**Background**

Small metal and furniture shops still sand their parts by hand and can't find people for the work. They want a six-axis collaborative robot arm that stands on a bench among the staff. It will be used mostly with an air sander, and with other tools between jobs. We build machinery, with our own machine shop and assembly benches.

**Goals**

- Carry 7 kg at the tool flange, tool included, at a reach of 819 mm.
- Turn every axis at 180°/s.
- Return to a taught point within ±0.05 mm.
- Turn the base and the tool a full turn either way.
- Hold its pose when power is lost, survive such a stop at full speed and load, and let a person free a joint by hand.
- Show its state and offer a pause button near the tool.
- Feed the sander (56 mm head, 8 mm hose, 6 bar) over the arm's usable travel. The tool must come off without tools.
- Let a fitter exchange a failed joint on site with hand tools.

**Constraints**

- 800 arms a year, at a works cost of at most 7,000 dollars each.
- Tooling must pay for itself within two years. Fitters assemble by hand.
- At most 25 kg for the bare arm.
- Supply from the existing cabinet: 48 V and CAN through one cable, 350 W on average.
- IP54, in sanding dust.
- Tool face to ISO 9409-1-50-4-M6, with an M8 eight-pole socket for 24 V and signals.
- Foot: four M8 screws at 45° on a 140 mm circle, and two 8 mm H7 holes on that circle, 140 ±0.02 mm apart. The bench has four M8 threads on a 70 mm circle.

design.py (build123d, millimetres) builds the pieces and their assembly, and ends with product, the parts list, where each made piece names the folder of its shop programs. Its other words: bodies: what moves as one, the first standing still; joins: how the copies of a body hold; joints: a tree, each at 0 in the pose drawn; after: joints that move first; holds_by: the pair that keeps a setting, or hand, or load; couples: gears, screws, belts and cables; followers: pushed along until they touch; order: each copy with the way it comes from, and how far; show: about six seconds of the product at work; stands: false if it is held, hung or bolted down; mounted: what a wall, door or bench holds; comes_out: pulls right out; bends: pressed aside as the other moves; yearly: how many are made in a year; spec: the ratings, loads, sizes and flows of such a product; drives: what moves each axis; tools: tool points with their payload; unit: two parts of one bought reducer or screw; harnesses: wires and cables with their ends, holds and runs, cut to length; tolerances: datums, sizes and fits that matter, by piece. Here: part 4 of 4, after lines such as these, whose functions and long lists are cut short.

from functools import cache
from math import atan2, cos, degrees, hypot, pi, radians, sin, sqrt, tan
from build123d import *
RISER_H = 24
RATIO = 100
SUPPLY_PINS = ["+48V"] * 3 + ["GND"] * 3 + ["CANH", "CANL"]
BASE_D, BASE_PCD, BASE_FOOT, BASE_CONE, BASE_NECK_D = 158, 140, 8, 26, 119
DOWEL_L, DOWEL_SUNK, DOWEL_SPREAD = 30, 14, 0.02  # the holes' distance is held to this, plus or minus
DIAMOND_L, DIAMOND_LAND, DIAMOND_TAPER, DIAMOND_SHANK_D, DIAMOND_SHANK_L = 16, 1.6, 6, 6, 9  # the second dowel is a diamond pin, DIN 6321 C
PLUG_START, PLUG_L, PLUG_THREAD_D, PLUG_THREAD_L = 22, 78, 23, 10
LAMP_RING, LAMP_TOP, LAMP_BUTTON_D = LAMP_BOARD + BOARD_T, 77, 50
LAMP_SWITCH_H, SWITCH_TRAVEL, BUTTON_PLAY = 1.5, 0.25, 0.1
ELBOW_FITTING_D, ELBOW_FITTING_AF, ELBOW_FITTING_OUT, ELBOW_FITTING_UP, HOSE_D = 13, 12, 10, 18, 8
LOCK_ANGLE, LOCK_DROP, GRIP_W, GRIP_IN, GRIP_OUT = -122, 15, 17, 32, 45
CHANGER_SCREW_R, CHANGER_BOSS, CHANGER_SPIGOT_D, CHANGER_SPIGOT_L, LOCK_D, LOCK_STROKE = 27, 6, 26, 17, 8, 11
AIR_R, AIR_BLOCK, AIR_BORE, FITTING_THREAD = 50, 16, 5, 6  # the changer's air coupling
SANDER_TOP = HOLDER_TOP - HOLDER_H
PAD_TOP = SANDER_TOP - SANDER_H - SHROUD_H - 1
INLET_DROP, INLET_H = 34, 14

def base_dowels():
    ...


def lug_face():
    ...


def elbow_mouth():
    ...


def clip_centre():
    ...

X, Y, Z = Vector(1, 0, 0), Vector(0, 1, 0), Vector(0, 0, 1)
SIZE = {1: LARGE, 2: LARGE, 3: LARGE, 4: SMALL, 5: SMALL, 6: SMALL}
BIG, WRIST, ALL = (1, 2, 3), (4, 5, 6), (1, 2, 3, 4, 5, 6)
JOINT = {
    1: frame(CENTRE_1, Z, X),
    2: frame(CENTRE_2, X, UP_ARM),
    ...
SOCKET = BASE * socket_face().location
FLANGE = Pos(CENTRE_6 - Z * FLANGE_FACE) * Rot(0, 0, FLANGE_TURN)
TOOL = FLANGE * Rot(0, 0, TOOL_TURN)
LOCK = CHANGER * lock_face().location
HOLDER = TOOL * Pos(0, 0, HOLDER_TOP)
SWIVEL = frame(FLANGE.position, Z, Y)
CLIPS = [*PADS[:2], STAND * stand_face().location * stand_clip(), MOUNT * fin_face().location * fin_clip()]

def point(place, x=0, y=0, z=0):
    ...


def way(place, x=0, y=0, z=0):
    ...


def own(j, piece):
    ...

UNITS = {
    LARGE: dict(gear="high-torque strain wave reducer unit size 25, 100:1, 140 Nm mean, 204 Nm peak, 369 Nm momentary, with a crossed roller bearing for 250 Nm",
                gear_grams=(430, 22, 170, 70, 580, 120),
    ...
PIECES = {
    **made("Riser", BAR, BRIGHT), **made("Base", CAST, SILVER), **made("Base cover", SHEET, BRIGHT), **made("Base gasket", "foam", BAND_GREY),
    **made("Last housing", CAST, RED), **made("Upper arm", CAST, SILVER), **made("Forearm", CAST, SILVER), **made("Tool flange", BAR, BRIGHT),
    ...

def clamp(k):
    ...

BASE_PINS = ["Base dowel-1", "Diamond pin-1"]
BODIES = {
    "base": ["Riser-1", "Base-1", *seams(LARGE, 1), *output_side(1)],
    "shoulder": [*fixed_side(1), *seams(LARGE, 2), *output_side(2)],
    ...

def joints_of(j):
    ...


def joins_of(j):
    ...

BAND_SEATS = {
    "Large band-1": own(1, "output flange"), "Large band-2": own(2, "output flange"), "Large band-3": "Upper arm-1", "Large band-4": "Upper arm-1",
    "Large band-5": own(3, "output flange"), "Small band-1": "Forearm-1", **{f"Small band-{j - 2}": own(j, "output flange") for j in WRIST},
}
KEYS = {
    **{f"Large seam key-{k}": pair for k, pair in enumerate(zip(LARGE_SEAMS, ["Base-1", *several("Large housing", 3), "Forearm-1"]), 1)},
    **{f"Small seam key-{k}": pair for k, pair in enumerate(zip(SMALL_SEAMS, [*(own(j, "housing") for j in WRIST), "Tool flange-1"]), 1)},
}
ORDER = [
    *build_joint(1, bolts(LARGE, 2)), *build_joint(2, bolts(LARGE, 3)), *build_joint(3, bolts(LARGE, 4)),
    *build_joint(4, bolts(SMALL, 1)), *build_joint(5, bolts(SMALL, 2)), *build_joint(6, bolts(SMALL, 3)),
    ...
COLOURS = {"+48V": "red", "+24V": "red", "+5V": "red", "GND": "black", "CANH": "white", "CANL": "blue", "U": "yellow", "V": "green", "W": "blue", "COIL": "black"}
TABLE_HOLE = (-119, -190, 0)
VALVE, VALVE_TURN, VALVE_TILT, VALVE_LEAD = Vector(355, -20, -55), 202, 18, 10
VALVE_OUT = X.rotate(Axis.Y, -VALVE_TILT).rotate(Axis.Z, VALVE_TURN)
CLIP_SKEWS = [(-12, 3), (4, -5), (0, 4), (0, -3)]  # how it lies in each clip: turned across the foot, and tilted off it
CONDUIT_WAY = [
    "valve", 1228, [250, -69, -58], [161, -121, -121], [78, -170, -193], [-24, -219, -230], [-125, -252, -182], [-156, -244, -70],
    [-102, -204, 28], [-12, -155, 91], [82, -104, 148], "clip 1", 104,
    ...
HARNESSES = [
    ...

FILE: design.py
    {"name": "Supply cable", "runs": [["plug", 65, "cabinet"]],
     "ends": {"plug": {"on": "Supply socket-1", "drawn": "Supply plug-1", "by": "M23 9", "at": point(SOCKET, z=PLUG_START + PLUG_L), "out": way(SOCKET, z=1)},
              "cabinet": {"by": "open", "at": TABLE_HOLE, "out": Z}},
     "cables": [{"kind": "7x0.75 + 2x0.25 grey hybrid cable with a screened 120 ohm twisted pair", "d": 9.5, "from": "plug", "to": "cabinet",
                 "cores": [[net, str(pin), str(pin), COLOURS.get(net, "green-yellow") + " 0.25 mm2" * ("CAN" in net), 5 * (net in ("+48V", "GND"))]
                           for pin, net in enumerate(SUPPLY_PINS + ["PE"], 1)]}]},
    {"name": "Air line",
     "ends": {"supply": {"by": "open", "at": VALVE - VALVE_LEAD * VALVE_OUT, "out": VALVE_OUT},
              "swivel": {"on": "Elbow fitting-1", "by": "fitting", "at": point(SWIVEL * lug_face().location * elbow_mouth().location), "out": Z}},
     "holds": {"valve": {"at": VALVE, "along": VALVE_OUT},
               **{f"clip {k}": {"by": f"Conduit clip-{k}", "at": point(clip, z=clip_centre()), "along": way(clip * Rot(0, 0, turn) * Rot(tilt, 0, 0), y=1)}
                  for k, (clip, (turn, tilt)) in enumerate(zip(CLIPS, CLIP_SKEWS), 1)}},
     "runs": [["supply", VALVE_LEAD, "valve"], {"via": CONDUIT_WAY, "cover": "grey conduit 21"}, ["clip 4", 39, "swivel"]],
     "cables": [{"kind": "PU hose 8x5", "d": HOSE_D, "from": "supply", "to": "swivel"}]},
    {"name": "Sander hose", "runs": [["changer", 45, "sander"]], "cables": [{"kind": "PU hose 8x5", "d": HOSE_D, "from": "changer", "to": "sander"}],
     "ends": {"changer": {"on": "Changer body-1", "by": "fitting", "at": point(HOLDER, -AIR_R, 0, 1), "out": -Z},
              "sander": {"on": "Sander body-1", "by": "fitting", "at": point(TOOL, -AIR_R, 0, SANDER_TOP - INLET_DROP + INLET_H), "out": Z}}},
]


def dowel_tolerances(face, inward):
    """The seating face and the round dowel's hole are the datums, and the diamond pin's hole is placed from them."""
    first, second = (point(Pos(at), z=face + inward * DIAMOND_SHANK_L / 2) for at in base_dowels())
    return {"datums": [[-BASE_PCD / 2, 0, face], first], "features": [{"at": second, "size": "H7", "position": 2 * DOWEL_SPREAD}]}


product = {
    "name": "Six-axis collaborative robot arm, 7 kg",
    "yearly": 800,
    "pieces": PIECES,
    "bodies": BODIES,
    "joins": [
        *(join for j in ALL for join in joins_of(j)),
        *([copy, seat, "press"] for copy, seat in BAND_SEATS.items()),  # the bands are stretched on by hand
        *([pin, "Riser-1", "press"] for pin in BASE_PINS),
        ["Tool dowel-1", "Tool flange-1", "press"], ["Holder jaw-1", "Sander body-1", "clamp"], ["Lamp switch-1", "Lamp board-1", "solder"],
        *([key, seat, "glue"] for key, (_, seat) in KEYS.items()),
        ["Light ring-1", "Lamp collar-1", "glue"], ["Base gasket-1", "Base-1", "glue"],  # the foam is self-adhesive
        ["Sander shroud-1", "Sander body-1", "press"],
        *([clamp(k), "Upper arm-1" if k < 3 else "Forearm-1", "clamp"] for k in (1, 2, 3)),
    ],
    "joints": [
        *(joint for kind in zip(*map(joints_of, ALL)) for joint in kind),
        {"name": "tool change", "type": "slide", "on": "flange", "moves": "tool", "at": point(LOCK), "axis": -Z, "range": [0, CHANGER_SPIGOT_L + 3], "comes_out": True,
         "after": {"changer lock": LOCK_STROKE}, "holds_by": ["Changer lock-1", "Changer head-1"]},
        {"name": "changer lock", "type": "slide", "on": "tool", "moves": "changer lock", "at": point(LOCK, z=GRIP_IN - 2), "axis": way(LOCK, z=1), "range": [0, LOCK_STROKE],
         "holds_by": ["Changer body-1", "Changer lock-1"]},
        {"name": "pad", "type": "hinge", "on": "tool", "moves": "pad", "at": point(TOOL, z=PAD_TOP + 30), "axis": -Z},
        *({"name": name, "type": "slide", "on": "wrist 2", "moves": name, "at": point(JOINT[6], z=z), "axis": -Z, "range": [0, stroke]}
          for name, z, stroke in (("pause button", LAMP_TOP - 1, BUTTON_PLAY + SWITCH_TRAVEL), ("pause switch", LAMP_RING + 0.7, SWITCH_TRAVEL))),
    ],
    "bends": [["Button seal-1", "Lamp button-1"]],
    "followers": [{"joint": "pause switch", "between": ["Switch plunger-1", "Lamp button-1"], "toward": -1}],
    "couples": [{"follows": f"J{j} rotor", "drive": f"J{j}", "ratio": RATIO if j < 3 else -RATIO, "between": [own(j, "wave generator"), own(j, "flexspline")], "unit": True} for j in ALL],
    "drives": [
        *({"joint": f"J{j}", "by": [own(j, "stator"), own(j, "rotor")], "rated": UNITS[SIZE[j]]["rated"], "peak": UNITS[SIZE[j]]["peak"], "speed": 180, "brake": True} for j in ALL),
        {"joint": "pad", "by": ["Sander body-1", "Sander pad-1"], "rated": 0.2, "peak": 0.4, "speed": 60000},
    ],
    "tools": [{"on": "Tool flange-1", "at": point(FLANGE), "payload_kg": 7}],
    "harnesses": HARNESSES,
    "order": ORDER,
    "show": [
        {"light": True, "seconds": 0.4},
        {"move": {"J1": 0, "J2": -14, "J3": 6, "J4": 8, "pad": 720}, "seconds": 1},
        {"move": {"J1": -28, "J6": -45, "pad": 2160}, "seconds": 1.2},
        {"move": {"J1": -25, "J2": -20, "J3": 28, "J4": -8, "J6": -20, "pad": 3600}, "seconds": 1},
        {"move": {"J1": -6, "J2": -20, "J3": 26, "J4": 16, "J5": 35, "J6": 20, "pad": 5040}, "seconds": 1.2},
        {"move": {"J1": -5, "J2": 4, "J3": 40, "J4": -25, "J5": -20, "J6": 0, "pad": 5760}, "seconds": 1.2},
        {"move": {"J1": 0, "J2": 0, "J3": 0, "J4": 0, "J5": 0}, "seconds": 1},
    ],
    "stands": False,
    "mounted": ["Riser-1"],
    "tolerances": {"Base": dowel_tolerances(0, 1), "Riser": dowel_tolerances(RISER_H, -1)},
    # The arm's 22 kg, with 1.2 kg of riser and 1.5 kg of tool and clamps.
    "spec": {"grams": 24700, "volts": 48, "watts": 350, "ip": 54, "mates": [["Tool flange-1", "PCD 50"], ["Base-1", "PCD 140"]]},
}
